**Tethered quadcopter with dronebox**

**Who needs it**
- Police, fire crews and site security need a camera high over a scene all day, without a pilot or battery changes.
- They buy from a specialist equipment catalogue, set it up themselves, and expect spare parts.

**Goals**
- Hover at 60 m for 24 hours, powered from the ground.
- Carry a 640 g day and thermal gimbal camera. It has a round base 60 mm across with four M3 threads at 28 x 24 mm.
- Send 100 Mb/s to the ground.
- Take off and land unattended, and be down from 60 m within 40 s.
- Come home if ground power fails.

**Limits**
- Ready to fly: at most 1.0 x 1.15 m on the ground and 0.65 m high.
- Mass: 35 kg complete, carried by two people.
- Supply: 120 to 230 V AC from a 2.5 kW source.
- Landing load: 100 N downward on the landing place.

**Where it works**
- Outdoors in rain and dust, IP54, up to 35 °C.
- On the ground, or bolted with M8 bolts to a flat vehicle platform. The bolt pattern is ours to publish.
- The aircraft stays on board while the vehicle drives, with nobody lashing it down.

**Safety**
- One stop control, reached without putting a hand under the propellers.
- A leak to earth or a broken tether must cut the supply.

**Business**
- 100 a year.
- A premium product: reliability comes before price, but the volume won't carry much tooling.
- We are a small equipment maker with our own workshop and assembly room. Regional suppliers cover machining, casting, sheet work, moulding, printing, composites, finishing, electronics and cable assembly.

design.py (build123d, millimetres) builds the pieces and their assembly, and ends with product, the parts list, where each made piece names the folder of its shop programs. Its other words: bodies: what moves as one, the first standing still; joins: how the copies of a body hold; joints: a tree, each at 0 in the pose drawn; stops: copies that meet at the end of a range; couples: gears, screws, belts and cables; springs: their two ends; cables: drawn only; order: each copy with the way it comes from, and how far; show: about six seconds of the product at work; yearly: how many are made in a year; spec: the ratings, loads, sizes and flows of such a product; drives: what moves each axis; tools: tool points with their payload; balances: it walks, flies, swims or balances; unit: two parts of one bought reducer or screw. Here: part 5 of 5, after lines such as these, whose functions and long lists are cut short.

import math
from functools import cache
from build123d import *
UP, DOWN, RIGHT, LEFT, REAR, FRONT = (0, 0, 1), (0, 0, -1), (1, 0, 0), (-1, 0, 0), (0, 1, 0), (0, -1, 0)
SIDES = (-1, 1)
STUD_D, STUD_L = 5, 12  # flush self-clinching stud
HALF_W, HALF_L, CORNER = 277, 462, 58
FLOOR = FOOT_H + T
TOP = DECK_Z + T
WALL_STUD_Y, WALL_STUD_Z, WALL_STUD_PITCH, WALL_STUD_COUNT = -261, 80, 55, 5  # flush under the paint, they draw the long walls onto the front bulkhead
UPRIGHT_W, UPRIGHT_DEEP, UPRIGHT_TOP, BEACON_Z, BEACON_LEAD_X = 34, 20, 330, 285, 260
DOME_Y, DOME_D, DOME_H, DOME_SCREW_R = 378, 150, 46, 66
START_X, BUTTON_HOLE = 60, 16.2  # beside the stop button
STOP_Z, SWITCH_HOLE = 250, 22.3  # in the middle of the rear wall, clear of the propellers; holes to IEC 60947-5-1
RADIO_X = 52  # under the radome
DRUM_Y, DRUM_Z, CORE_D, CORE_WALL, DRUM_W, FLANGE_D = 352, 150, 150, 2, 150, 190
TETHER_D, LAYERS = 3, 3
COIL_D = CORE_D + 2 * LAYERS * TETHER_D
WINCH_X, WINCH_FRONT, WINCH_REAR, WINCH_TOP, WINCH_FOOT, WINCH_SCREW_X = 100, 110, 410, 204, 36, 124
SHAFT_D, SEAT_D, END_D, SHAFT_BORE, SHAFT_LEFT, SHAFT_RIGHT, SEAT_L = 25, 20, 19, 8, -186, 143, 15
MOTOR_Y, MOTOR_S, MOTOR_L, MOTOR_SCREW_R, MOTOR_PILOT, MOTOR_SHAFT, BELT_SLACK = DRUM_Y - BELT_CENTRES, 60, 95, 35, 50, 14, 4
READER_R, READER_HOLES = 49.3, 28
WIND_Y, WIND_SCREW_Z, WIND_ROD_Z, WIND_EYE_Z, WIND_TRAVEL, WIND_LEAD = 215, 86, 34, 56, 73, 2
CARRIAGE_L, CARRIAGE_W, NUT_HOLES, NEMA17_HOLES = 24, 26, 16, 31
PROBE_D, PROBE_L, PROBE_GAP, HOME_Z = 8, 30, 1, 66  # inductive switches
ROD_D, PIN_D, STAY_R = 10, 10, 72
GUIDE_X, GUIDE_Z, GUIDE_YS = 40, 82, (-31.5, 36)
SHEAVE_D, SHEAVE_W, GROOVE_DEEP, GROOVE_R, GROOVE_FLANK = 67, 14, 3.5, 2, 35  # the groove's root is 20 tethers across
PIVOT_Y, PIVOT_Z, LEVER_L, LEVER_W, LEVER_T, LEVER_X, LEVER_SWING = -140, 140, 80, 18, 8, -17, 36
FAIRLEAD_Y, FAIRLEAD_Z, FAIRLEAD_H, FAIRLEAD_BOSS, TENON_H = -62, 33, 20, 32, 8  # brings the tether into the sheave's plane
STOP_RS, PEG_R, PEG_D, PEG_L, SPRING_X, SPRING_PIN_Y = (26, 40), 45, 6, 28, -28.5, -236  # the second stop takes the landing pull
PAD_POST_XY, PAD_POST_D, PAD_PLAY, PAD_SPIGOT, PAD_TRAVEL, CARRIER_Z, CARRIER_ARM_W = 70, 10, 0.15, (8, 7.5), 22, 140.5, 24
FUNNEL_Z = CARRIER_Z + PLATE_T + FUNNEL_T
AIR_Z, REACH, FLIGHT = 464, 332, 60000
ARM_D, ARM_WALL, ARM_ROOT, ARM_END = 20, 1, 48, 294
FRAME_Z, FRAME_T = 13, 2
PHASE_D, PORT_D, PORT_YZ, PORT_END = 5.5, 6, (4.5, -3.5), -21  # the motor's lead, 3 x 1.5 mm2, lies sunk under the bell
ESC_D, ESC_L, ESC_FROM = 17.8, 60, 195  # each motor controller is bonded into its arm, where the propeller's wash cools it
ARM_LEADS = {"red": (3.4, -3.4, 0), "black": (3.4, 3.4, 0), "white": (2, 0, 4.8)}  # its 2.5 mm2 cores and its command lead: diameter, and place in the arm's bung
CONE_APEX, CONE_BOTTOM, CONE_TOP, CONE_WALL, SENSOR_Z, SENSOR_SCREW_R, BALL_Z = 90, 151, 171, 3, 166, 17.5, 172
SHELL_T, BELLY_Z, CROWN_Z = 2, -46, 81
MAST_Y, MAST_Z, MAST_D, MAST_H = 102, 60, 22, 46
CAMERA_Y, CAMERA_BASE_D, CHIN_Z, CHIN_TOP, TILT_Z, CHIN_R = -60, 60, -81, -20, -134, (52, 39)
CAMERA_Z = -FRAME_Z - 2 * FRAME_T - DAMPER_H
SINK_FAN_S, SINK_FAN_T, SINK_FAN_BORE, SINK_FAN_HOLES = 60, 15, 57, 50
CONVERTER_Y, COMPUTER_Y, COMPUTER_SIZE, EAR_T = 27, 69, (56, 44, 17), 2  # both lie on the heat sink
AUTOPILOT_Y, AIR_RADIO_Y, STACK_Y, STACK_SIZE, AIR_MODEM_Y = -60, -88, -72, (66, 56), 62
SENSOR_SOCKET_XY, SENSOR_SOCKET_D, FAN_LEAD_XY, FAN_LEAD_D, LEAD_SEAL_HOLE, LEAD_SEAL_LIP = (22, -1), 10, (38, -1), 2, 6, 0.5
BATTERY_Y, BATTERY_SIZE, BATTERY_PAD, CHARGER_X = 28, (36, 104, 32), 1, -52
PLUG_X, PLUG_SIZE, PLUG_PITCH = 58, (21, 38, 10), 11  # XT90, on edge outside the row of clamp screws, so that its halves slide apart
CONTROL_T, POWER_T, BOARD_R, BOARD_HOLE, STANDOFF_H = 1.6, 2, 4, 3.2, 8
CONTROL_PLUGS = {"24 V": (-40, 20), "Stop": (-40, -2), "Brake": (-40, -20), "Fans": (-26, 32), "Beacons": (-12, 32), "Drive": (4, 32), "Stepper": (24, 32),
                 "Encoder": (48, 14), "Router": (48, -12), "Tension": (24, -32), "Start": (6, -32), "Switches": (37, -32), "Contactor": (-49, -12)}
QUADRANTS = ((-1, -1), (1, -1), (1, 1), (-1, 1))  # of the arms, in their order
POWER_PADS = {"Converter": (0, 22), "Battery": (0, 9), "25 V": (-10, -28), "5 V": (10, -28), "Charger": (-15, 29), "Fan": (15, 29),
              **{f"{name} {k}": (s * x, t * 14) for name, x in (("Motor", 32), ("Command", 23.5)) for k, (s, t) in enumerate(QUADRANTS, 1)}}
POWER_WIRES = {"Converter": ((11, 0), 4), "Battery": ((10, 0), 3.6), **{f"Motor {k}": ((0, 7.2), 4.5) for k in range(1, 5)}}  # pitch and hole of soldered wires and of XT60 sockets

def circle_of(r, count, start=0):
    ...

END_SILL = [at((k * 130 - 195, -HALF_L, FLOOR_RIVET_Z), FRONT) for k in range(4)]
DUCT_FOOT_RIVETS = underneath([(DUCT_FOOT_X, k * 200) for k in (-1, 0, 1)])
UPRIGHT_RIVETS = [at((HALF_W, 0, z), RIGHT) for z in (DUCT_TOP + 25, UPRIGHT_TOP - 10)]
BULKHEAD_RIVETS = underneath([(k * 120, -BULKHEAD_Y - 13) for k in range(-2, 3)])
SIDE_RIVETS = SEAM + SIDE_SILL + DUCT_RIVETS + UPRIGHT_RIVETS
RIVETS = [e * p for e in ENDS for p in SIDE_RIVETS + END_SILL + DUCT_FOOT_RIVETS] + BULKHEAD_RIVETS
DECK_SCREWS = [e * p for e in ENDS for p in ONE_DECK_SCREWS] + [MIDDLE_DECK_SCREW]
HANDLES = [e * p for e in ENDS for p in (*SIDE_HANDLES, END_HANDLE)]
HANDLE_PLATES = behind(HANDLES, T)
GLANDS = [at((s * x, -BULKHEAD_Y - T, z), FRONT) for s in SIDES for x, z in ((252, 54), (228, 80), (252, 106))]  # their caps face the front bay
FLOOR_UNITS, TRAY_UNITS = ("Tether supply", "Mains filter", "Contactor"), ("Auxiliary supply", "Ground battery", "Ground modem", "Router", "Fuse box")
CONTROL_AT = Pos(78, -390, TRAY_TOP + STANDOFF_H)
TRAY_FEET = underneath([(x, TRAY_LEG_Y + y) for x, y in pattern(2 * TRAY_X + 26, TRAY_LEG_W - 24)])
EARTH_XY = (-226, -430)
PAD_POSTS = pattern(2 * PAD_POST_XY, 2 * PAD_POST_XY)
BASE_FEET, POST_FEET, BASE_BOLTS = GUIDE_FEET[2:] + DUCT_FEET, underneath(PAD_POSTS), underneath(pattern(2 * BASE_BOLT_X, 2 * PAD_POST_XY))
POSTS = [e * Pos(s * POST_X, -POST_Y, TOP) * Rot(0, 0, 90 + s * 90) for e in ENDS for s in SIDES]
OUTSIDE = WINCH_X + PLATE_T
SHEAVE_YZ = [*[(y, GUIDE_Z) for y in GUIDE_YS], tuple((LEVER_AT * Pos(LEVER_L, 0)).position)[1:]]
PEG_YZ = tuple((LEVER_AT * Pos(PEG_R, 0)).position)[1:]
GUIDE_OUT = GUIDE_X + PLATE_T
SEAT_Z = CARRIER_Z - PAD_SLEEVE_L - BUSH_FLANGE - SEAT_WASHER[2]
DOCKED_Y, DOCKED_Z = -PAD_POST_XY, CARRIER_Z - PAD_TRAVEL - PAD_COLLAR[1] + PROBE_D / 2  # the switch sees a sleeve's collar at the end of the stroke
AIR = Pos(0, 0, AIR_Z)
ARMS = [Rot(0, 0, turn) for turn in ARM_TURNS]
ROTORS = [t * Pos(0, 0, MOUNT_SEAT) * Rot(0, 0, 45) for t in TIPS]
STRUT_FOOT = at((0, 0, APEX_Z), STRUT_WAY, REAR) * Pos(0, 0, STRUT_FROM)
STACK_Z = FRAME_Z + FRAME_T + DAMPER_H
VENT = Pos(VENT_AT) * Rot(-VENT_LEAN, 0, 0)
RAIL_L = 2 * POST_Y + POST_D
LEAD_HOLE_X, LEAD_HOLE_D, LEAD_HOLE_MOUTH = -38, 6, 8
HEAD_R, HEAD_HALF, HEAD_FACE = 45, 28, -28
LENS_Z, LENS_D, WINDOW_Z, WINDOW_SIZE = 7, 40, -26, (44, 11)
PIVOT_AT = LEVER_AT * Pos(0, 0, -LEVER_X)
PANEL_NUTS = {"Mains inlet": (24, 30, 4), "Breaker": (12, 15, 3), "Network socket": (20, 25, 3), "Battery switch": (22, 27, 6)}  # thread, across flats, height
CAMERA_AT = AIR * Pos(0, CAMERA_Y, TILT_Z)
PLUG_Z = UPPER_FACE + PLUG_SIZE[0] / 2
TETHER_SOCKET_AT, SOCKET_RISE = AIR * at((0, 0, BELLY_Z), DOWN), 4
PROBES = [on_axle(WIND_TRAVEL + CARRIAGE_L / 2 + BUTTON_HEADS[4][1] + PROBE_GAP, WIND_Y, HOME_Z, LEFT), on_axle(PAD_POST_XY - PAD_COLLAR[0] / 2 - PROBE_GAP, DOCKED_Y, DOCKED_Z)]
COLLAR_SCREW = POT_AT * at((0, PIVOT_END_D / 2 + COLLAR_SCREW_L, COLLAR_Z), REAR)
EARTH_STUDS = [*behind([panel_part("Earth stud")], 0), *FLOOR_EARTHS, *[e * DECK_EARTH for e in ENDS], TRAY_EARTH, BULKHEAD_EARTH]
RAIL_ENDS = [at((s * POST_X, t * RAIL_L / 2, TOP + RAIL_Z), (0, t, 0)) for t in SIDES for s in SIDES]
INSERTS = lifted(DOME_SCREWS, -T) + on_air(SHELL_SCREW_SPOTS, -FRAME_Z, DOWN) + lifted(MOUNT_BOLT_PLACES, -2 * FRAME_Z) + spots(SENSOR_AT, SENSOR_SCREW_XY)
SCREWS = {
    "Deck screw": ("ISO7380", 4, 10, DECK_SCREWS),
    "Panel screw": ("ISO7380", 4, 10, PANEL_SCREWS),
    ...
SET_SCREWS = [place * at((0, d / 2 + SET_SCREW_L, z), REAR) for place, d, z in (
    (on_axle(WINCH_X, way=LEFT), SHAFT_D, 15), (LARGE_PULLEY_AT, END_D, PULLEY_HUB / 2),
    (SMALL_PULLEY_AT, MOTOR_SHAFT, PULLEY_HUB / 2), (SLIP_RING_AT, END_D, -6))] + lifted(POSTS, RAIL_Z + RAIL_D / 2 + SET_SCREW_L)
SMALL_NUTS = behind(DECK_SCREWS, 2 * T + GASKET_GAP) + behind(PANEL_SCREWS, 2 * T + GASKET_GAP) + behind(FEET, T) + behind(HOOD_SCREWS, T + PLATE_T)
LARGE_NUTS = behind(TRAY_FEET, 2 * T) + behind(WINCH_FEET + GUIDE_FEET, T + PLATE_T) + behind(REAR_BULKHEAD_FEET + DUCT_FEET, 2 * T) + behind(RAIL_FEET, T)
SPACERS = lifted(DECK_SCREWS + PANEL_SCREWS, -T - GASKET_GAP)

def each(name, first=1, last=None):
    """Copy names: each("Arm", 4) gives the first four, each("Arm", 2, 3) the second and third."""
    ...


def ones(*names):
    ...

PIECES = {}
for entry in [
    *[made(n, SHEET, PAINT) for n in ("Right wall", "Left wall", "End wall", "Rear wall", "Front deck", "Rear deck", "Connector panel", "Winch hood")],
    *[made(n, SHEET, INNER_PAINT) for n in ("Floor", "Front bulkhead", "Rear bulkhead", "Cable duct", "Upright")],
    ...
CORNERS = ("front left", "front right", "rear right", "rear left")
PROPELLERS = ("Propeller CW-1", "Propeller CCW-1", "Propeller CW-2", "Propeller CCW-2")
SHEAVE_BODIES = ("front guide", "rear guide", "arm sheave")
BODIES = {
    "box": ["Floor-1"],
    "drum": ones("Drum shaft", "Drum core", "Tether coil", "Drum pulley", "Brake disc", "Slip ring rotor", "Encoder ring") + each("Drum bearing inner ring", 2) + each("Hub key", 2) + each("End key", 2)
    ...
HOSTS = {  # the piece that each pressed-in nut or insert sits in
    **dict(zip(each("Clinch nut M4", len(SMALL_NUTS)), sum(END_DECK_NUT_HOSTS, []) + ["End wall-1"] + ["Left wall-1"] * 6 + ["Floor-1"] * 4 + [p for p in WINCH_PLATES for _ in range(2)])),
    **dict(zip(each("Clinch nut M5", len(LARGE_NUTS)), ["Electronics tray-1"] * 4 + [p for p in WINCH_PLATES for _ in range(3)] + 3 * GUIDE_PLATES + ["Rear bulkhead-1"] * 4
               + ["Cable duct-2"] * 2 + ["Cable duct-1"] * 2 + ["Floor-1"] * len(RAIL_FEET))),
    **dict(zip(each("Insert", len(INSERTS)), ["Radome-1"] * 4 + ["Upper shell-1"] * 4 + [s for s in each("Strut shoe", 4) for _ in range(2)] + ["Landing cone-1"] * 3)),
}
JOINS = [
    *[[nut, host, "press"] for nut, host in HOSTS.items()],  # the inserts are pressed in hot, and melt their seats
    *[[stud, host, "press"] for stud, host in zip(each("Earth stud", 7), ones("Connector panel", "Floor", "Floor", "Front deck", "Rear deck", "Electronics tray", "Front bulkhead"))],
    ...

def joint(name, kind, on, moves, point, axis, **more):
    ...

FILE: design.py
JOINTS = [
    joint("drum", "hinge", "box", "drum", (0, DRUM_Y, DRUM_Z), LEFT),  # the controller ends its travel at about 120 turns, with 10 m of tether left on it
    joint("winch rotor", "hinge", "box", "winch rotor", (WINCH_X, MOTOR_Y, DRUM_Z), LEFT),
    joint("level wind", "slide", "box", "carriage", (0, WIND_Y, WIND_ROD_Z), RIGHT, range=[-WIND_TRAVEL, WIND_TRAVEL]),
    joint("lead screw", "hinge", "box", "lead screw", (-OUTSIDE, WIND_Y, WIND_SCREW_Z), RIGHT),
    joint("tension arm", "hinge", "box", "tension arm", (0, PIVOT_Y, PIVOT_Z), RIGHT, range=[0, LEVER_SWING], holds_by="load"),
    *[joint(body, "hinge", on, body, (0, *yz), RIGHT) for body, on, yz in zip(SHEAVE_BODIES, ("box", "box", "tension arm"), SHEAVE_YZ)],
    joint("pad", "slide", "box", "pad", (0, 0, CARRIER_Z), UP, range=[-PAD_TRAVEL, 0]),
    joint("flight", "slide", "pad", "aircraft", (0, 0, CONE_BOTTOM), UP, range=[0, FLIGHT], lifts_off=True, comes_out=True),
    *[joint(f"{corner} rotor", "hinge", "aircraft", f"{corner} rotor", r.position, UP) for corner, r in zip(CORNERS, ROTORS)],
    joint("anchor", "ball", "aircraft", "anchor", (0, 0, BALL_Z), UP, range=[-20, 20], slack=True),
    joint("camera pan", "hinge", "aircraft", "camera yoke", (0, CAMERA_Y, AIR_Z + CHIN_Z), UP),
    joint("camera tilt", "hinge", "camera yoke", "camera head", CAMERA_AT.position, RIGHT, range=[-45, 110]),
]
PAY_OUT = math.pi * (COIL_D - TETHER_D) / 360  # mm of tether for each degree of the drum
DRIVES = [
    # The pad's switch sets the tether's length to zero at each docking; the controller stores length and lay on the ground battery's power.
    {"joint": "drum", "by": ones("Winch motor", "Winch motor rotor"), "rated": 3.7, "peak": 11, "speed": 1600, "brake": True},
    {"joint": "level wind", "by": ones("Level wind motor", "Lead screw"), "rated": 100, "peak": 200, "speed": 20},  # homed on the switch at its right end
    *[{"joint": f"{corner} rotor", "by": [f"Rotor motor windings-{k}", f"Rotor motor bell-{k}"], "rated": 0.45, "peak": 0.75, "speed": 36000} for k, corner in enumerate(CORNERS, 1)],
    {"joint": "camera pan", "by": ones("Camera base", "Camera yoke"), "rated": 0.1, "peak": 0.2, "speed": 120},
    {"joint": "camera tilt", "by": ones("Camera yoke", "Camera head"), "rated": 0.1, "peak": 0.2, "speed": 120},
]


def put(names, way=UP, travel=30, **more):
    return {"put": [names] if isinstance(names, str) else list(names), "from": [round(v, 4) for v in way], "travel": travel, **more}


def first(*names):
    return {"put": list(names)}


def group(name, *steps):
    return {"group": name, "steps": [s for step in steps for s in (step if isinstance(step, list) else [step])]}


def axis_of(place):
    return tuple(round(v, 4) + 0.0 for v in place.z_axis.direction)


def along_axes(names, places, travel):
    """One step for each way that these copies point in."""
    steps = {}
    for name, place in zip(names, places):
        steps.setdefault(axis_of(place), []).append(name)
    return [put(names, way, travel) for way, names in steps.items()]


def drive(name, start=1, end=None):
    _, _, length, places = SCREWS[name]
    end = end or len(places)
    return along_axes(each(name, start, end), places[start - 1:end], length + 2)


def press_in(host):
    places = dict(zip(HOSTS, SMALL_NUTS + LARGE_NUTS + INSERTS))
    names = [name for name in HOSTS if HOSTS[name] == host]
    return along_axes(names, [places[name] for name in names], 6)


def fit_handles(*numbers):
    return [step for k in numbers for step in (put(f"Handle plate-{k}", axis_of(HANDLE_PLATES[k - 1])), put(f"Handle-{k}", axis_of(HANDLES[k - 1])), *drive("Handle screw", 2 * k - 1, 2 * k))]


def rivet(start, count):
    return along_axes(each("Rivet", start + 1, start + count), RIVETS[start:], 12)


def set_screw(*numbers):
    return along_axes([f"Set screw-{k}" for k in numbers], [SET_SCREWS[k - 1] for k in numbers], 20)


def fit_probe(k):
    return [put(f"Proximity switch-{k}", RIGHT, 35), put(f"Proximity switch nut-{2 * k - 1}", LEFT, 25), put(f"Proximity switch nut-{2 * k}", RIGHT, 25)]


def sheave(k):
    return group(f"sheave {k}", first(f"Sheave-{k}"), put([f"Sheave bearing outer ring-{k}", f"Sheave bearing inner ring-{k}"], RIGHT, 14), put(f"Sheave circlip-{k}", RIGHT, 6),
                 put(("Guide axle-1", "Guide axle-2", "Arm axle-1")[k - 1], LEFT, 14))


def arm(k):
    return group(f"arm {k}", first(f"Arm-{k}"), put(f"Arm seal-{k}", -ARMS[k - 1].x_axis.direction, 80), put(f"Motor controller-{k}", ARMS[k - 1].x_axis.direction, 105),
                 put(f"Arm bung-{k}", -ARMS[k - 1].x_axis.direction, 10), put(f"Motor mount-{k}", ARMS[k - 1].x_axis.direction, 35),
                 put([f"Rotor motor {part}-{k}" for part in ("base", "windings", "bell")]), drive("Rotor screw", 4 * k - 3, 4 * k))


HALF_RIVETS = len(SIDE_RIVETS + END_SILL + DUCT_FOOT_RIVETS)
UPRIGHT_FROM = len(SIDE_RIVETS) - len(UPRIGHT_RIVETS)
STRUT_WAYS = [axis_of(a * STRUT_FOOT) for a in ARMS]
ORDER = group(
    "all",
    first("Floor-1"), press_in("Floor-1"), put(each("Vehicle insert", 4), DOWN, 22), put(each("Floor rail", 2), DOWN, 12), drive("Rail screw"), put(each("Foot", 4), DOWN), drive("Foot screw"),
    put(each("Earth stud", 2, 3), DOWN, 14), put(each("Lock nut M5", 5, 6), UP, 12),
    group("front bulkhead", first("Front bulkhead-1"), press_in("Front bulkhead-1"), put("Earth stud-7", REAR, 14), put("Lock nut M5-10", FRONT, 12),
          put(each("Gland", len(GLANDS)), FRONT), put(each("Gland nut", len(GLANDS)), REAR, 8),
          put(each("Filter hood", 2), REAR), put(each("Fan", 2), FRONT), drive("Fan screw"), put("Insulation monitor-1", FRONT), drive("Monitor screw")),
    put("@front bulkhead"), rivet(2 * HALF_RIVETS, len(BULKHEAD_RIVETS)),
    *[step for k, wall in enumerate(ones("End wall", "Rear wall")) for step in (
        group(f"end wall {k + 1}", first(wall), press_in(wall), fit_handles(3 * k + 3)), put(f"@end wall {k + 1}", (FRONT, REAR)[k], 100),
        group(f"duct {k + 1}", first(f"Cable duct-{k + 1}"), press_in(f"Cable duct-{k + 1}"), put(f"Grommet-{k + 3}", (LEFT, RIGHT)[k], 8), put(f"Lead grommet-{k + 3}", DOWN, 6)), put(f"@duct {k + 1}", UP, 330),
        rivet(k * HALF_RIVETS + len(SIDE_RIVETS), len(END_SILL + DUCT_FOOT_RIVETS)))],
    group("panel", first("Connector panel-1"), put("Earth stud-1", LEFT, 14), put(ones(*PANEL_NUTS), LEFT, 50), put([f"{n} nut-1" for n in PANEL_NUTS], RIGHT, 50), put("Lock nut M5-4", RIGHT, 12)),
    *[step for k, (wall, inward) in enumerate((("Right wall-1", LEFT), ("Left wall-1", RIGHT))) for step in (
        group(wall, first(wall), press_in(wall), put(each("Wall stud", k * WALL_STUD_COUNT + 1, (k + 1) * WALL_STUD_COUNT), (RIGHT, LEFT)[k], 14),
              put(f"Upright-{k + 1}", inward), rivet(k * HALF_RIVETS + UPRIGHT_FROM, len(UPRIGHT_RIVETS)), put(f"Beacon-{k + 1}", inward), fit_handles(3 * k + 1, 3 * k + 2)),
        put(f"@{wall}", (RIGHT, LEFT)[k], 60), rivet(k * HALF_RIVETS, UPRIGHT_FROM))],
    *[{"put": each("Lock nut M5", 11 + k * WALL_STUD_COUNT, 10 + (k + 1) * WALL_STUD_COUNT), "path": [[s * 12, 0, 0], [0, -50, 0], [s * 30, 0, 0], [0, 0, 300]]} for k, s in enumerate(SIDES)],

    *[group(f"flange {k}", first(f"Drum flange-{k}"), put(f"Drum hub-{k}", way, 10), drive("Hub screw", 4 * k - 3, 4 * k)) for k, way in ((1, RIGHT), (2, LEFT))],
    group("spool", first("@flange 1"), put(each("Drum bar", 4), RIGHT, 20), drive("Bar screw", 1, 4), put("Drum core-1", RIGHT, 155), put("@flange 2", RIGHT), drive("Bar screw", 5, 8)),
    group("drum", first("Drum shaft-1"), put(each("Hub key", 2), UP, 10), put("Drum circlip-1", LEFT, 105), put("@spool", RIGHT, 230), put("Drum circlip-2", RIGHT, 70),
          {"put": ["Tether coil-1"], "in_place": "wound"}, put("Encoder ring-1", RIGHT, 70), set_screw(1)),
    group("carriage", first("Level wind carriage-1"), put("Level wind eye-1", FRONT, 32), put("Eye circlip-1", REAR, 5), put("Carriage sleeve-1", RIGHT, 45),
          put("Sleeve circlip-1", LEFT, 17), put("Sleeve circlip-2", RIGHT, 17), put("Lead nut-1", LEFT, 15), drive("Carriage screw"), drive("Target screw")),
    group("right plate", first("Right winch plate-1"), press_in("Right winch plate-1"), put(ones("Winch motor", "Winch motor rotor"), LEFT, 40), drive("Motor screw"), put("Encoder reader-1", LEFT), drive("Reader screw"),
          fit_probe(1)),

    group("Brake housing", first("Brake housing-1"), put(["Drum bearing outer ring-1", "Drum bearing inner ring-1"], RIGHT, 15)),
    group("Bearing housing", first("Bearing housing-1"), put("Bearing shim-1", LEFT, 15), put(["Drum bearing outer ring-2", "Drum bearing inner ring-2"], LEFT, 15)),
    group("winch", first("Left winch plate-1"), press_in("Left winch plate-1"), put("Cross pin-5", LEFT), drive("Pin screw", 9, 9), put(ones("Level wind motor", "Lead screw"), LEFT, 210), drive("Stepper screw"),
          put(each("Tie rod", 3), RIGHT), drive("Tie screw", 1, 3), put("@carriage", RIGHT, 130), put("@drum", RIGHT, 100), put("@Brake housing", LEFT, 90), drive("Housing screw", 1, 4),
          put("@right plate", RIGHT, 60), drive("Tie screw", 4, 6), put("@Bearing housing", RIGHT, 50), drive("Housing screw", 5, 8),
          put(each("End key", 2), UP, 60), put(ones("Brake", "Brake disc"), LEFT, 90), put(each("Washer M6", 3), LEFT, 5), drive("Brake screw"), put(ones("Slip ring stator", "Slip ring rotor"), LEFT, 20), set_screw(4),
          put(ones("Drum pulley", "Motor pulley"), RIGHT, 35), set_screw(2, 3),
          {"put": ["Belt-1"], "in_place": "wound"},  # endless: it is walked over the pulleys with the motor slid back in its slots
          put("Belt guard-1", RIGHT, 50), drive("Guard screw")),
    {"put": ["@winch"], "path": [[0, 0, 120], [0, -60, 0], [0, 0, 220]]}, put(each("Winch rail", 2), DOWN, 12), drive("Base screw", len(BASE_FEET + POST_FEET) + 1),
    put(ones("Stop button", "Start button"), REAR, 50), put(ones("Stop button nut", "Start button nut"), FRONT, 50),

    put(ones(*FLOOR_UNITS), UP, 330), drive("Dry bay screw", len(TRAY_FEET) + 1),
    group("tray", first("Electronics tray-1"), press_in("Electronics tray-1"), put("Earth stud-6", DOWN, 14), put("Lock nut M5-9", UP, 12), put(ones(*TRAY_UNITS)), drive("Unit screw", 1, 12),
          put(each("Standoff", 4)), drive("Board screw", 1, 4), put("Control board-1"), drive("Board screw", 5, 8)),
    put("@tray", UP, 330), drive("Dry bay screw", 1, len(TRAY_FEET)), put("Panel gasket-1", LEFT), put(each("Gasket spacer", len(DECK_SCREWS) + 1, len(SPACERS)), LEFT, 6), put("@panel", LEFT, 60), drive("Panel screw"),

    sheave(1), sheave(2), sheave(3),
    group("tension arm", first("Tension arm-1"), put("Spring peg-1", LEFT, 12), put(each("Keeper pin", 3), RIGHT, 12), put("@sheave 3", RIGHT), drive("Arm axle screw"), put("Washer M5-3", RIGHT, 12), put("Lock nut M5-3", RIGHT, 10),
          put("Pivot shaft-1", RIGHT, 42), put("Pivot pin-1", -PIVOT_AT.x_axis.direction, 20), put(each("E-clip", 2), -PIVOT_AT.x_axis.direction, 14)),
    group("right guide", first("Right guide plate-1"), press_in("Right guide plate-1"), put("Pivot bush-2", LEFT, 8), fit_probe(2)),
    group("fairlead", first("Fairlead plate-1"), put("Tether eyelet-2", REAR, 18), put("Eyelet nut-2", FRONT, 14)),
    group("guides", first("Left guide plate-1"), press_in("Left guide plate-1"), put("Pivot bush-1", RIGHT, 8),
          put("@sheave 1", RIGHT), put("@sheave 2", RIGHT), drive("Guide axle screw"), put(each("Washer M5", 2), RIGHT, 12), put(each("Lock nut M5", 2), RIGHT, 10),
          put("@tension arm", RIGHT, 60), put(each("Cross pin", 4), RIGHT, 60), drive("Pin screw", 1, 4), put("Tension spring-1", DOWN, 15), put("@fairlead", RIGHT, 60),
          put("@right guide", RIGHT, 60), drive("Pin screw", 5, 8),
          put(ones("Potentiometer", "Potentiometer rotor"), RIGHT, 20), drive("Potentiometer screw"), put("Collar screw-1", axis_of(COLLAR_SCREW), 10)),
    {"put": ["@guides"], "path": [[0, 0, 20], [0, 30, 0], [0, 0, 320]]}, drive("Floor screw", 1, 2), put("Pad base-1", DOWN, 12), drive("Base screw", 1, len(BASE_FEET)),
    group("hood", first("Winch hood-1"), put("Grommet-5", UP, 8), put(ones("Winch drive", "Winch drive fins")), drive("Unit screw", 13, 16)),
    put("@hood", UP, 240), drive("Hood screw"),
    group("rear bulkhead", first("Rear bulkhead-1"), press_in("Rear bulkhead-1"), put(each("Grommet", 2), REAR, 8)), put("@rear bulkhead", UP, 330), drive("Floor screw", 3, 6),
    put(each("Pad post", 4), UP, 330), drive("Base screw", len(BASE_FEET) + 1, len(BASE_FEET + POST_FEET)), put(each("Pad spring", 4), UP, 330), put(each("Spring seat", 4), UP, 270),
    *[group(f"sleeve {k}", first(f"Pad sleeve-{k}"), put(f"Pad bush-{k}", UP, 12), put(f"Pad bush-{k + 4}", DOWN, 12)) for k in range(1, 5)],
    group("pad", first("Pad carrier-1"), *[put(f"@sleeve {k}", DOWN, 14) for k in range(1, 5)], put(each("Sleeve nut", 4), UP, 10), put("Pad funnel-1"), put("Tether eyelet-1", UP, 80), put("Eyelet nut-1", DOWN, 12),
          put(each("Cradle rod", 4)), drive("Cradle screw", 1, 4), put("Cradle-1"), drive("Cradle screw", 5, 8)),
    put("@pad", UP, 270), put(each("Pad washer", 4), UP, 220), drive("Pad screw"),

    *[group(f"guard {k}", first(f"Cross tube-{k}"), *[put(f"Guard post-{n}", -POSTS[n - 1].x_axis.direction, 10) for n in (2 * k - 1, 2 * k)]) for k in (1, 2)],
    group("radome", first("Radome-1"), press_in("Radome-1")),
    group("front deck", first("Front deck-1"), put("Earth stud-4", UP, 14), put("Lock nut M5-7", DOWN, 12), put("@guard 1"), drive("Post screw", 1, 2)),
    group("rear deck", first("Rear deck-1"), put("Earth stud-5", UP, 14), put("Lock nut M5-8", DOWN, 12), put("Lead grommet-2", UP, 8), put("@guard 2"), drive("Post screw", 3, 4),
          put(ones("Station antenna", "Ground radio")), drive("Unit screw", 17, 18), put("@radome"), drive("Radome screw")),
    put(each("Deck gasket", 2)), put(each("Gasket spacer", len(DECK_SCREWS)), UP, 6), put("@front deck", UP, 40), put("@rear deck", UP, 40), drive("Deck screw"), put(each("Guard rail", 2), FRONT, RAIL_L + 5), set_screw(5, 6, 7, 8),
    along_axes(each("Rail plug", 4), RAIL_ENDS, 12),

    *[arm(k) for k in range(1, 5)],
    group("upper plate", first("Upper frame plate-1"), put(each("Stack damper", 4)), drive("Damper screw", 5, 8), put(each("Tray leg", 3)), drive("Tray screw", 1, 3)),
    group("battery tray", first("Battery tray-1"), put(each("Battery stop", 2)), drive("Board screw", 17, 18), put("Battery pad-1")),
    group("boot", first("Chin boot-1"), put("Boot clip-1", UP, 6)),
    group("belly", first("Lower shell-1"), put("@boot", UP, 50), put("Lead seal-1", DOWN, 8), put(ones("Tether socket", "Sensor socket"), DOWN, 18), put(ones("Tether socket nut", "Sensor socket nut"), UP, 15),
          put("Heat sink-1", UP, 50), drive("Sink screw"), put(ones("Bus converter", "Vision computer"), UP, 40), drive("Converter screw"), drive("Computer screw"), put("Sink fan-1", DOWN), drive("Sink fan screw")),
    group("stack", first("Stack plate-1"), put(ones("Autopilot", "Backup radio"))),
    group("canopy", first("Upper shell-1"), press_in("Upper shell-1"), put("Antenna post-1"), put("Antenna nut-1", DOWN, 80), put("Vent-1", axis_of(VENT), 10)),
    *[group(f"shoe {k}", first(f"Strut shoe-{k}"), press_in(f"Strut shoe-{k}")) for k in range(1, 5)],
    group("anchor", first(*ones("Tether angle sensor", "Sensor ball")), put("Anchor stem-1", DOWN), put("Anchor nut-1", UP, 10)),
    group("landing gear", first("Landing cone-1"), press_in("Landing cone-1"), put("@anchor"), drive("Sensor screw"),
          *[put(name, way, 45) for k, way in enumerate(STRUT_WAYS, 1) for name in (f"Landing strut-{k}", f"@shoe {k}")]),
    group("aircraft", first("Lower frame plate-1"), put("Lead grommet-1", UP, 8), put(each("Standoff", 5, 8)), drive("Board screw", 9, 12), put(each("Damper", 4), DOWN), drive("Damper screw", 9, 12),
          put("Air modem-1"), put("Converter plug-1", DOWN),
          put(each("Arm clamp", 8)), *[put(f"@arm {k}") for k in range(1, 5)], drive("Locating screw"), put(each("Arm clamp", 9, 16)), put("@upper plate"), drive("Clamp screw"), put(each("Clamp nut", 16), DOWN, 20),
          put("Distribution board-1"), drive("Board screw", 13, 16), put("Damper plate-1", DOWN), drive("Damper screw", 1, 4), put(ones("Battery plug", "Charger")), put("@belly", DOWN, 40),
          put(ones("Camera base", "Camera yoke", "Camera head", "Camera lens", "Camera window"), DOWN, 70), drive("Camera screw"), put("@stack"), drive("Damper screw", 13, 16),
          put("@battery tray"), drive("Tray screw", 4, 6), put("Backup battery-1"), {"put": ["Battery strap-1"], "in_place": "tied"},  # every lead is plugged before the tray covers the board
          put("@canopy", UP, 90), drive("Shell screw"), put("@landing gear", DOWN, 60), drive("Mount screw"), put(ones("Tether plug", "Sensor plug"), DOWN, 10), put(PROPELLERS), drive("Propeller screw")),
    put("@aircraft", UP, 280),
)["steps"]


def cable(d, colour, body, *points):
    """A cable along straight runs, with a bend of up to four diameters' radius at each corner."""
    points = [Vector(p) for p in points]
    runs = [b - a for a, b in zip(points, points[1:])]
    through = [(points[0], runs[0])]
    for corner, before, after in zip(points[1:], runs, runs[1:]):
        lead = min(4 * d, 0.48 * before.length, 0.48 * after.length)
        through += [(corner - before.normalized() * lead, before), (corner + after.normalized() * lead, after)]
    through.append((points[-1], runs[-1]))
    return {"d": d, "finish": f"{colour} rubber", "through": [[body, [round(v, 2) for v in p], [round(v, 3) for v in way.normalized()]] for p, way in through]}


def plug(name, height):
    """From a plug on the control board up to a height."""
    p = (CONTROL_AT * Pos(*CONTROL_PLUGS[name], CONTROL_T)).position
    return p, (p.X, p.Y, height)


def earth(k):
    return (EARTH_STUDS[k] * Pos(0, 0, STUD_L - 1)).position


def pad(name, rise=0, pole=0):
    """A point over a plug of the distribution board, or over one hole of a soldered pair."""
    shift = Vector(POWER_WIRES[name][0]) * pole / 2 if pole else Vector()
    return Vector(*POWER_PADS[name], STANDOFF_H - FRAME_Z + POWER_T + rise) + shift


def plug_pin(side, pole, y):
    """From a solder cup of the converter's plug (side -1) or the battery's, straight out to y."""
    return [(side * PLUG_X, v, side * (PLUG_Z + pole * PLUG_PITCH / 2)) for v in (math.copysign(PLUG_SIZE[1] / 2 - 3, y), y)]


def air_cable(d, colour, *points):
    return cable(d, colour, "aircraft", *[Vector(p) + AIR.position for p in points])


def arm_leads(k):
    """From a controller's plugs on the board, in a loop that lets them be drawn, down through the frame's window and along the arm; and on, past the mount's screws, to the windings."""
    x, y = QUADRANTS[k]
    leads = [air_cable(PHASE_D, "black", *[(ARMS[k] * Pos(r, *PORT_YZ)).position for r in (ESC_FROM + ESC_L - 1, REACH + PORT_END - 0.5)])]
    for colour, (d, across, up) in ARM_LEADS.items():
        name, pole, rise = (f"Motor {k + 1}", math.copysign(1, across) * x, 45 - 1.3 * across * x * y) if across else (f"Command {k + 1}", 0, 24)
        loop = [(ARM_ROOT - 4, across, rise - 2), (ARM_ROOT - 10, across, 18)] if across else [(ARM_ROOT - 10, across, rise)]
        arm = [(ARMS[k] * Pos(*p)).position for p in (*loop, (ARM_ROOT - 10, across, up), (ARM_ROOT + 6, across, up), (ESC_FROM + 1, across, up))]
        leads.append(air_cable(d, colour, pad(name, 0, pole), pad(name, rise, pole), *arm))
    return leads


def to_computer(side, y):
    """From above the board, down through the lower plate, to a socket of the vision computer."""
    apart = (y - COMPUTER_Y) / 3
    return (side * 11, 38.5 - apart, 8 + 2 * apart), (side * 11, 38.5 - apart, -24), (side * 38, 40 - apart, -25.5), (side * (43 + 2 * apart), y, -31.5), (side * 25.5, y, -31.5)


TETHER_R = SHEAVE_D / 2 - GROOVE_DEEP + TETHER_D / 2
ARM_Y, ARM_Z = SHEAVE_YZ[2]
TETHER_FALL = math.degrees(math.asin(2 * TETHER_R / math.dist(SHEAVE_YZ[2], SHEAVE_YZ[0])) - math.atan2(GUIDE_Z - ARM_Z, GUIDE_YS[0] - ARM_Y))  # from the arm's sheave to the front guide


def wrap(body, k, sense, *angles):
    """The tether's way round a sheave."""
    y, z = SHEAVE_YZ[k]
    return [[body, [0, round(y + TETHER_R * cos, 2), round(z + TETHER_R * sin, 2)], [0, round(-sense * sin, 3), round(sense * cos, 3)]] for (cos, sin), in (circle_of(1, 1, a) for a in angles)]


# The tether's inner end runs in a silicone sleeve from the shaft to the core, and is knotted behind it. At the outer end its aramid is potted in the anchor stem, and only the
# sleeved cores go on, to the plug under the belly. The 70 m on the drum are drawn as one solid coil
TETHER = {"d": TETHER_D, "finish": "black rubber", "through": [
    ["drum", [0, DRUM_Y, DRUM_Z - COIL_D / 2], [0, -1, -0.07]], ["carriage", [0, WIND_Y + CARRIAGE_W / 2, WIND_EYE_Z], FRONT], ["carriage", [0, WIND_Y - CARRIAGE_W / 2 - 2, WIND_EYE_Z], FRONT],
    ["box", [0, FAIRLEAD_Y, FAIRLEAD_Z], FRONT], *wrap("tension arm", 2, -1, 270, 225, 180, 135, 90 - TETHER_FALL), *wrap("box", 0, 1, 270 - TETHER_FALL, 305, 360),
    ["pad", [0, 0, FUNNEL_Z], UP], ["aircraft", [0, 0, BALL_Z], UP]]}

# Supply rails
#   Mains, 120 to 230 V, 25 A: inlet, breaker in the live core, filter, then the contactor to the tether supply, and direct to the auxiliary supply.
#     Earth wires go to the studs of panel, floor, tray, front bulkhead and both decks, to filter, both supplies, insulation monitor and winch frame, and through the slip ring to the drum.
#     The studs' seats and the riveted laps of floor and walls are masked from the paint.
#   400 V, 5 A, isolated from earth: tether supply, insulation monitor with its fuses, ground modem's coupler, slip ring, tether, its plug, air modem's coupler, bus converter.
#     A leak to earth opens the monitor's relay, and a broken tether ends the modems' link; either drops the contactor.
#   24 V, 14.6 A, 35 A peak from the ground battery, which the panel's switch turns off: winch drive (drum motor, 11 A rated, 33 A peak), and the fuse box beside the battery,
#     whose 5 A fuse feeds the control board and whose 2 A fuse feeds ground modem and router.
#     Control board outputs: brake 1.25 A, fans 0.3 A, beacons 0.1 A, level wind stepper 1.5 A a phase, contactor coil 0.2 A through the stop button and the monitor's relay.
#     Each of the control board's thirteen plugs differs from the others in series or number of ways, so no two leads can be swapped.
#     Control board inputs at 5 V: drum encoder, tension potentiometer, home and docked switches, start and stop buttons; serial lines to the winch drive and the router, which reads the station antenna and the ground radio.
#   25 V, 70 A from the converter, 120 A with the battery: distribution board to four motor controllers (30 A peak each), and through a fuse each to camera with its two motors (1 A on 2 A),
#     vision computer (0.6 A on 2 A), charger (1 A on 2 A), fan (0.1 A on 0.5 A) and the 5 V regulator (0.3 A on 2 A).
#     The battery is switched in only while the autopilot is airborne. It reads the voltages of bus and battery, and lands when the converter fails.
#   5 V, 1.5 A, made on the distribution board behind a diode and a capacitor that carry it while another fuse blows: autopilot, which commands the motor controllers,
#     and feeds antenna post, tether angle sensor and backup radio from current-limited outputs. The vision computer feeds the air modem.
#   Commands: control board and operator, router, ground modem, tether, air modem, vision computer, autopilot; or router, ground radio, backup radio, autopilot.
#   The stop button drops the contactor at once. On the pad it also cuts the brake's release, the winch drive's enable and the stepper's supply, and the whole aircraft is dead.
#     In the air the aircraft goes over to its battery, and the control board keeps these three alive, so that the winch draws it down into the cradle, 30 s from 60 m.
#     The docked switch then cuts them, or after 80 s a timer that needs no program; the aircraft is dead from touchdown.
#   A sheathed cable, or a twisted set of wires, is drawn as one with all its cores, and without its ring terminals and ties
MAINS_CORE, POWER_CORE, POLES = 3.4, 5.3, ((-1, "red"), (1, "black"))  # 2.5 and 6 mm2
AUTOPILOT_Z, BATTERY_SOCKET_Y = STACK_Z + FRAME_T + 5.5, BATTERY_Y - BATTERY_SIZE[1] / 2 + 2.5
CABLES = [
    TETHER,
    cable(MAINS_CORE, "brown", "box", (-254, -309, 177), (-226, -309, 177), (-226, -343, 177), (-244, -343, 177)),  # inlet to breaker
    cable(MAINS_CORE, "brown", "box", (-244, -347, 175), (-228, -347, 175), (-228, -408, 160), (-228, -408, 34), (-192, -408, 34)),  # breaker to filter
    cable(MAINS_CORE, "blue", "box", (-254, -305, 172), (-236, -305, 172), (-236, -330, 150), (-236, -408, 140), (-236, -408, 28), (-192, -408, 28)),  # neutral to filter
    cable(MAINS_CORE, "green", "box", (-254, -307, 183), (-238, -307, 183), (-238, -347, 215), earth(0)),  # inlet to the panel's stud
    cable(MAINS_CORE, "green", "box", earth(0), (-244, -350, 215), (-244, -400, 190), (*EARTH_XY, 140), earth(1)),  # on to the floor's
    cable(MAINS_CORE, "green", "box", earth(1), (*EARTH_XY, 42), (-212, -412, 42), (-192, -412, 42)),  # to the filter
    cable(MAINS_CORE, "green", "box", earth(1), (-230, -432, 200), (-60, -432, 250), (-130, -420, 290), earth(3)),  # to the front deck, with slack to lift it off
    cable(MAINS_CORE, "green", "box", earth(1), (*EARTH_XY, 66), (-116, -430, 66), (-116, -380, 45), (-102, -380, 45)),  # to the tether supply
    cable(MAINS_CORE, "green", "box", earth(1), (*EARTH_XY, 140), (-195, -300, 140), earth(5)),  # to the tray
    cable(MAINS_CORE, "green", "box", earth(5), (-220, -305, 116), (-220, -360, 116), (-204, -360, 116)),  # on to the auxiliary supply
    cable(MAINS_CORE, "green", "box", earth(5), (-195, -300, 155), (-40, -284, 155), earth(6)),  # to the front bulkhead
    cable(MAINS_CORE, "green", "box", earth(6), (-40, -274, 155), (0, -274, 160), (0, -274, 190)),  # on to the insulation monitor
    cable(MAINS_CORE, "green", "box", earth(2), (-170, 430, 295), (60, 440, 280), (130, 420, 295), earth(4)),  # rear floor stud to the rear deck
    cable(MAINS_CORE, "green", "box", earth(2), (-170, 430, 34), (-140, 390, 34), (-OUTSIDE - 3, 390, 34)),  # to the winch frame
    cable(MAINS_CORE, "green", "box", earth(2), (-170, 430, 70), (-254, 400, 140), (-254, DRUM_Y, 140), (SHAFT_LEFT - 46, DRUM_Y, 140)),  # to the slip ring, for the drum
    cable(8, "grey", "box", (-148, -400, 35), (-124, -400, 35), (-124, -328, 40), (-150, -328, 40)),  # filter to contactor
    cable(8, "grey", "box", (-150, -318, 55), (-128, -318, 55), (-118, -345, 50), (-102, -345, 50)),  # contactor to tether supply
    cable(8, "grey", "box", (-148, -409, 36), (-130, -409, 36), (-130, -446, 60), (-130, -446, 150), (-228, -395, 150), (-228, -395, 115), (-204, -395, 115)),  # filter to auxiliary supply, 2.5 mm2 like the rest
    cable(4, "red", "box", *plug("Contactor", 305), (8, -266, 305), (8, -266, 274)),  # the coil's feed and 24 V to the monitor
    cable(3, "red", "box", (-8, -266, 274), (-8, -266, 305), (-190, -276, 305), (-190, -276, 47), (-170, -276, 47), (-170, -293, 47)),  # its relay to the contactor's coil
    cable(4, "red", "box", *plug("Stop", 170), (258, -345, 170), (258, -345, 56), (253.5, -300, 55.5), (253.5, -200, 55.5), (229.5, 190, 80), (229.5, 300, 80), (200, 392, STOP_Z), (0, 392, STOP_Z), (0, HALF_L - 47, STOP_Z)),
    cable(3, "red", "box", (-240.5, -325, 257), (-205, -325, 257), (-185, -294, 180), (-185, -294, 127), (-167, -294, 127)),  # battery switch
    cable(6, "red", "box", (4, -345, 115), (21, -345, 115), (21, -311.5, 118), (-14, -311.5, 118), (-22, -304, 118), (-33, -304, 118)),  # auxiliary supply to battery
    cable(6, "red", "box", (-33, -295, 122), (-6, -295, 122)),  # battery to fuse box, as heavy as the supply's
    cable(4, "red", "box", (18, -297, 123), (30, -297, 123), (30, -310, 148), *plug("24 V", 148)[::-1]),  # 5 A fuse to control board
    cable(3, "red", "box", (18, -298, 113), (38, -298, 113)),  # 2 A fuse to modem
    cable(5, "grey", "box", (112, -309, 113), (134, -309, 113), (134, -330, 114), (153, -330, 114)),  # modem to router, data and 24 V
    cable(4, "grey", "box", *plug("Router", 138), (141, -380, 138), (141, -380, 114), (153, -380, 114)),
    cable(5, "grey", "box", (178, -303, 114), (178, -276, 114), (178, -290, 217), (178, -307, 300), (-215, -307, 300), (-215, -307, 217), (-256, -307, 217)),  # router to network socket
    cable(5, "orange", "box", (92, -291, 42), (92, -266, 42), (92, -266, 150), (10, -266, 150), (10, -266, 190)),  # tether supply to insulation monitor
    cable(5, "orange", "box", (-10, -266, 190), (-10, -266, 113), (82, -260, 113), (82, -288, 113)),  # on to the modem
    cable(5, "orange", "box", (60, -288, 113), (60, -264, 113), (60, -264, 76), (-200, -264, 54), (-222, -285, 54), (-252, -285, 54), (-252, -200, 54), (-228, 180, 79), (-228, 280, 79),
          (-260, 310, 120), (-260, DRUM_Y, DRUM_Z), (SHAFT_LEFT - 46, DRUM_Y, DRUM_Z)),  # modem to slip ring
    cable(4, "black", "drum", *[(x, DRUM_Y, DRUM_Z + z) for x, z in ((SHAFT_LEFT - 6, 0), (LEAD_HOLE_X - 14, 0), (LEAD_HOLE_X, 0), (LEAD_HOLE_X, 14), (LEAD_HOLE_X, CORE_D / 2))]),  # slip ring to the tether's inner end
    cable(7, "red", "box", (-167, -300, 122), (-200, -300, 122), (-228, -330, 122), (-228, -330, 80), (-228, -200, 80), (-228, 168, 88), (-160, 168, 88), (-160, 175, 228), (-32, 178, 228)),  # battery to winch drive
    cable(3.5, "grey", "box", *plug("Drive", 156), (-254, -320, 156), (-254, -320, 108), (-254, -200, 108), (-240, 173, 94), (-168, 173, 94), (-168, 190, 232), (-32, 190, 232)),
    cable(7, "orange", "box", (-32, 208, 232), (-70, 208, 232), (-70, 200, 212), (-70, 200, 175), (-60, MOTOR_Y, DRUM_Z), (WINCH_X - MOTOR_L - 1, MOTOR_Y, DRUM_Z)),  # drive to motor, power and Hall sensors
    cable(3.5, "black", "box", *plug("Stepper", 151), (-250, -312, 151), (-250, -312, 107), (-250, -200, 107), (-236, 173, 87), (-172, 173, 87), (-166, WIND_Y, WIND_SCREW_Z), (-OUTSIDE - 40, WIND_Y, WIND_SCREW_Z)),
    cable(3, "black", "box", *plug("Brake", 147), (-246, -340, 147), (-253, -328, 103.6), (-253, -200, 103.6), (-222, 190, 85), (-222, 280, 85), (-150, 276, 104), (-150, 297, 117)),
    cable(3, "black", "box", *plug("Fans", 165), (60, -300, 180), (60, -277, 180)), cable(3, "black", "box", *plug("Fans", 165), (-60, -300, 180), (-60, -277, 180)),
    cable(2.5, "black", "box", *plug("Beacons", 160), (254, -322, 160), (254, -322, 108), (254, -200, 108), (BEACON_LEAD_X, 0, 108), (BEACON_LEAD_X, 0, BEACON_Z - 10)),
    cable(2.5, "black", "box", (BEACON_LEAD_X, 0, BEACON_Z - 10), (BEACON_LEAD_X, 0, 100), (230, -168, 93), (170, -168, 93), (130, -150, 18), (130, 92, 18), (-130, 92, 18), (-165, 166, 93), (-215, 166, 93), (-BEACON_LEAD_X, 0, 100), (-BEACON_LEAD_X, 0, BEACON_Z - 10)),
    cable(4, "black", "box", *plug("Encoder", 154), (250, -330, 154), (250, -330, 105), (250, -200, 105), (228, 190, 85), (228, 280, 85), (160, 285, 60), (95, 292, 60), (95, DRUM_Y, 60), (95, DRUM_Y, DRUM_Z - READER_R - 8)),
    cable(3, "black", "box", *plug("Tension", 140), (226, -400, 140), (226, -330, 130), (226, -330, 82), (226, -200, 82), (226, -173, 87), (150, -173, 87), (100, PIVOT_Y, PIVOT_Z - 10), (GUIDE_OUT + 9, PIVOT_Y, PIVOT_Z - 10)),
    cable(3, "black", "box", *plug("Start", 146), (230, -395, 146), (230, -340, 135), (230, -340, 82), (230, -200, 82), (222, 190, 84), (222, 270, 84), (200, 290, 170), (180, 405, STOP_Z), (START_X, 405, STOP_Z), (START_X, HALF_L - 30, STOP_Z)),
    cable(3.5, "black", "box", (203, -345, 114), (228, -345, 114), (234, -320, 100), (228, -312, 78), (228, -200, 78), (225, 190, 78.5), (225, 300, 78.5), (200, 310, 290), (0, DOME_Y - 50, 290), (0, DOME_Y - 50, TOP + 9), (0, DOME_Y - 32, TOP + 9)),  # router to station antenna
    cable(3, "black", "box", (203, -360, 114), (249.5, -360, 114), (249.5, -300, 108), (249.5, -200, 108), (220.5, 190, 80), (220.5, 300, 80), (195, 310, 285), (2, DOME_Y - 50, 285), (2, DOME_Y - 50, TOP + 10),
          (40, DOME_Y - 38, TOP + 6), (RADIO_X, DOME_Y - 30, TOP + 4.5), (RADIO_X, DOME_Y - 15.5, TOP + 4.5)),  # router to ground radio
    cable(3, "black", "box", *plug("Switches", 142), (246, -400, 142), (246, -345, 56), (249.5, -300, 54.5), (249.5, -200, 54.5), (226, -167, 87), (150, -167, 87), (60, -102, 52), (26, -92, 52),
          (14, -84, 78), (14, DOCKED_Y, DOCKED_Z), (PROBES[1] * Pos(0, 0, -PROBE_L)).position),  # docked switch
    cable(3, "black", "box", *plug("Switches", 138), (243, -400, 138), (243, -345, 52), (252, -300, 51.5), (252, -200, 51.5), (226, -173, 93), (150, -173, 93), (150, -150, 16), (150, 190, 16),
          (150, WIND_Y, HOME_Z), (PROBES[0] * Pos(0, 0, -PROBE_L)).position),  # home switch

    cable(TETHER_D, "black", "aircraft", (0, 0, BALL_Z), (TETHER_SOCKET_AT * Pos(0, 0, SOCKET_RISE + 26)).position),  # the tether's cores to their plug
    air_cable(3, "orange", (0, 0, -32), (0, 0, -21), (0, 16, -21), (0, 16, -30)),  # its socket to the converter
    air_cable(2, "orange", (0, 0, -32), (0, 0, -19), (-4, 38, -19), (-4, 38, -8), (-4, AIR_MODEM_Y - 12.5, -8)),  # and to the air modem
    *[air_cable(POWER_CORE, colour, (-4 * s - 26, 9, -35), (-4 * s - 26, -14, -38), (-41, -41 + 5 * s, -38), *plug_pin(-1, s, 6 * s - 44)[::-1])
      for s, colour in POLES],  # converter to its plug, with a loop that lets the belly hang open
    *[air_cable(POWER_CORE, colour, *plug_pin(-1, s, 41 + 3 * s), (-36, 30 + 3 * s, -24), (-16, 26 + 4 * s, -24), pad("Converter", -21, s) + Vector(0, 3 + 3 * s), pad("Converter", -POWER_T, s)) for s, colour in POLES],
    *[air_cable(POWER_CORE, colour, (3 * s + 3, BATTERY_SOCKET_Y, 42), (3 * s + 3, -36 + 3 * s, 42), (30, -40 + 3 * s, 50), *plug_pin(1, s, 4 * s - 48)[::-1]) for s, colour in POLES],
    *[air_cable(POWER_CORE, colour, *plug_pin(1, s, 59 - 3.2 * s), (30, 59 - 3.2 * s, 19), (5 * s, 59 - 3.2 * s, 19), pad("Battery", 22, s), pad("Battery", 0, s)) for s, colour in POLES],
    air_cable(3, "white", (-7, BATTERY_SOCKET_Y, 42), (-7, -37, 42), (-30, -40, 48), (CHARGER_X, -40, 22), (CHARGER_X, -18.5, 19.5)),  # balance lead and thermistor to the charger
    air_cable(2.5, "red", pad("Charger"), pad("Charger", 21), (-20, 41, 19), (CHARGER_X, 41, 21), (CHARGER_X, 18.5, 19.5)),
    air_cable(FAN_LEAD_D, "black", pad("Fan"), pad("Fan", 14), (15, 38, 11), (15, 38, -20), (*FAN_LEAD_XY, -24), (*FAN_LEAD_XY, -63), (FAN_LEAD_XY[0], 28, -63), (SINK_FAN_S / 2, 28, -63)),
    *[lead for k in range(4) for lead in arm_leads(k)],
    air_cable(3, "black", *[pad("25 V", z) + Vector(2.5, 0) for z in (0, 13)], (1.6, CAMERA_Y, 5), (1.6, CAMERA_Y, CAMERA_Z)),  # camera power
    air_cable(3, "grey", (-1.6, CAMERA_Y, CAMERA_Z), (-1.6, CAMERA_Y, 2), (0, -20, 8), (-11, 0, 8), (-15, 20, 8), *to_computer(-1, 64)),  # camera video and control
    air_cable(3, "black", *[pad("25 V", z) - Vector(2.5, 0) for z in (0, 16)], (-13, 0, 14), *to_computer(-1, 74)),  # vision computer power
    air_cable(3, "grey", (4, AIR_MODEM_Y - 12.5, -8), (4, 40, -8), *to_computer(1, 64)[1:]),  # air modem: 5 V and Ethernet
    air_cable(3, "grey", (19.5, AUTOPILOT_Y + 5, AUTOPILOT_Z), (38, AUTOPILOT_Y + 5, AUTOPILOT_Z), (36, -41, 27), (19, -36, 20), (14, -18, 15), *to_computer(1, 74)),  # autopilot to vision computer: commands and telemetry
    air_cable(4, "grey", pad("5 V"), pad("5 V", 20), (16, -41, 20), (43, -44, 24), (43, AUTOPILOT_Y, AUTOPILOT_Z), (19.5, AUTOPILOT_Y, AUTOPILOT_Z)),  # autopilot: 5 V and both voltages; motor commands and the battery's switch back to the board
    air_cable(2.5, "grey", (-19.5, AUTOPILOT_Y - 4, AUTOPILOT_Z), (-35, AUTOPILOT_Y - 4, AUTOPILOT_Z), (-35, AIR_RADIO_Y, AUTOPILOT_Z - 1), (-15.5, AIR_RADIO_Y, AUTOPILOT_Z - 1)),  # backup radio
    air_cable(2.5, "black", (0, MAST_Y, MAST_Z - 11), (0, MAST_Y, 34), (22, 92, 32), (22, 44, 54), (22, -36, 58), (36, AUTOPILOT_Y - 5, 52), (36, AUTOPILOT_Y - 5, AUTOPILOT_Z), (19.5, AUTOPILOT_Y - 5, AUTOPILOT_Z)),  # antenna post
    air_cable(3.5, "black", (13, 0, BALL_Z + 3.5 - AIR_Z), (16, 0, BALL_Z + 22 - AIR_Z), (3.4, 0, BALL_Z + 60 - AIR_Z), (3.4, 0, -150), (*SENSOR_SOCKET_XY, -110), (*SENSOR_SOCKET_XY, BELLY_Z - 39.5)),  # angle sensor to its plug
    air_cable(2, "black", (*SENSOR_SOCKET_XY, BELLY_Z + 12), (*SENSOR_SOCKET_XY, -22), (6, -8, -21), (0, -15, -9), (-18, -42, -9), (-18, -42, 7), (-18, -29, 10), (-18, -31, 20), (-24, -40, 24), (-38, -42, 32),
              (-38, AUTOPILOT_Y + 4, AUTOPILOT_Z), (-19.5, AUTOPILOT_Y + 4, AUTOPILOT_Z)),  # its socket to the autopilot
]

SPIN = 1260


def flying(step, turns=0, **moves):
    """The rotors spin, and the aircraft stands as high as the drum's turns of tether let it."""
    rotors = {f"{corner} rotor": (-1, 1)[k % 2] * SPIN * step for k, corner in enumerate(CORNERS)}
    height = round(360 * turns * PAY_OUT)
    run = round(math.degrees(height / TETHER_R))
    winch = {"drum": 360 * turns, "level wind": TETHER_D * turns, "flight": height, "front guide": run, "arm sheave": -run}
    return {**rotors, **winch, **{name.replace("_", " "): value for name, value in moves.items()}}


product = {
    "name": "Tethered quadcopter with dronebox",
    "yearly": 100,
    "pieces": PIECES,
    "bodies": BODIES,
    "joins": JOINS,
    "joints": JOINTS,
    "drives": DRIVES,
    "balances": True,  # the aircraft flies; the box stands on its own four feet
    "tools": [{"on": "Camera head-1", "at": [0, CAMERA_Y + HEAD_FACE, AIR_Z + TILT_Z + LENS_Z], "payload_kg": 0}],  # the 640 g camera is the rated payload, and is drawn
    "stops": [{"joint": "tension arm", "at": 0, "between": ["Tension arm-1", "Cross pin-1"]}, {"joint": "tension arm", "at": LEVER_SWING, "between": ["Tension arm-1", "Cross pin-2"]},
              {"joint": "pad", "at": 0, "between": ["Pad bush-1", "Pad washer-1"]}, {"joint": "pad", "at": -PAD_TRAVEL, "between": ["Spring seat-1", "Pad post-1"]},
              {"joint": "level wind", "at": -WIND_TRAVEL, "between": ["Carriage sleeve-1", "Left winch plate-1"]}, {"joint": "level wind", "at": WIND_TRAVEL, "between": ["Carriage sleeve-1", "Right winch plate-1"]},
              {"joint": "flight", "at": 0, "between": ["Landing cone-1", "Pad funnel-1"]}],
    "couples": [{"follows": "winch rotor", "drive": "drum", "between": ["Motor pulley-1", "Drum pulley-1"], "belt": "Belt-1"},
                {"follows": "lead screw", "drive": "level wind", "ratio": -360 / WIND_LEAD, "between": ["Lead screw-1", "Lead nut-1"], "unit": True}],
    # The springs are drawn as tubes, without their coils and the tension spring's loops round peg and pin
    "springs": [*[{"copy": f"Pad spring-{k}", "from": ["box", [x, y, FLOOR]], "to": ["pad", [x, y, SEAT_Z]]} for k, (x, y) in enumerate(PAD_POSTS, 1)],
                {"copy": "Tension spring-1", "from": ["box", [SPRING_X, SPRING_PIN_Y - PIN_D / 2, PEG_YZ[1]]], "to": ["tension arm", [SPRING_X, PEG_YZ[0] + PEG_D / 2, PEG_YZ[1]]]}],
    "cables": CABLES,
    "order": ORDER,
    "show": [{"move": flying(1, tension_arm=18), "seconds": 1, "steady": True},
             {"move": flying(2, turns=1, camera_tilt=60), "seconds": 1.5, "steady": True},
             {"move": flying(3, turns=1, camera_pan=200), "seconds": 1.5, "steady": True},
             {"move": flying(4, camera_pan=0, camera_tilt=0, tension_arm=LEVER_SWING), "seconds": 1.5, "steady": True},
             {"move": flying(4.5, pad=-PAD_TRAVEL), "seconds": 0.7}],
    "spec": {"grams": 35000, "size": [895, 1024, None], "volts": 230, "watts": 2500, "ip": 54,
             "loads": [{"on": "Pad funnel-1", "newtons": 100, "way": DOWN}, {"on": "Handle-3", "newtons": 190, "way": UP}]},  # the landing pull, and half the weight
}
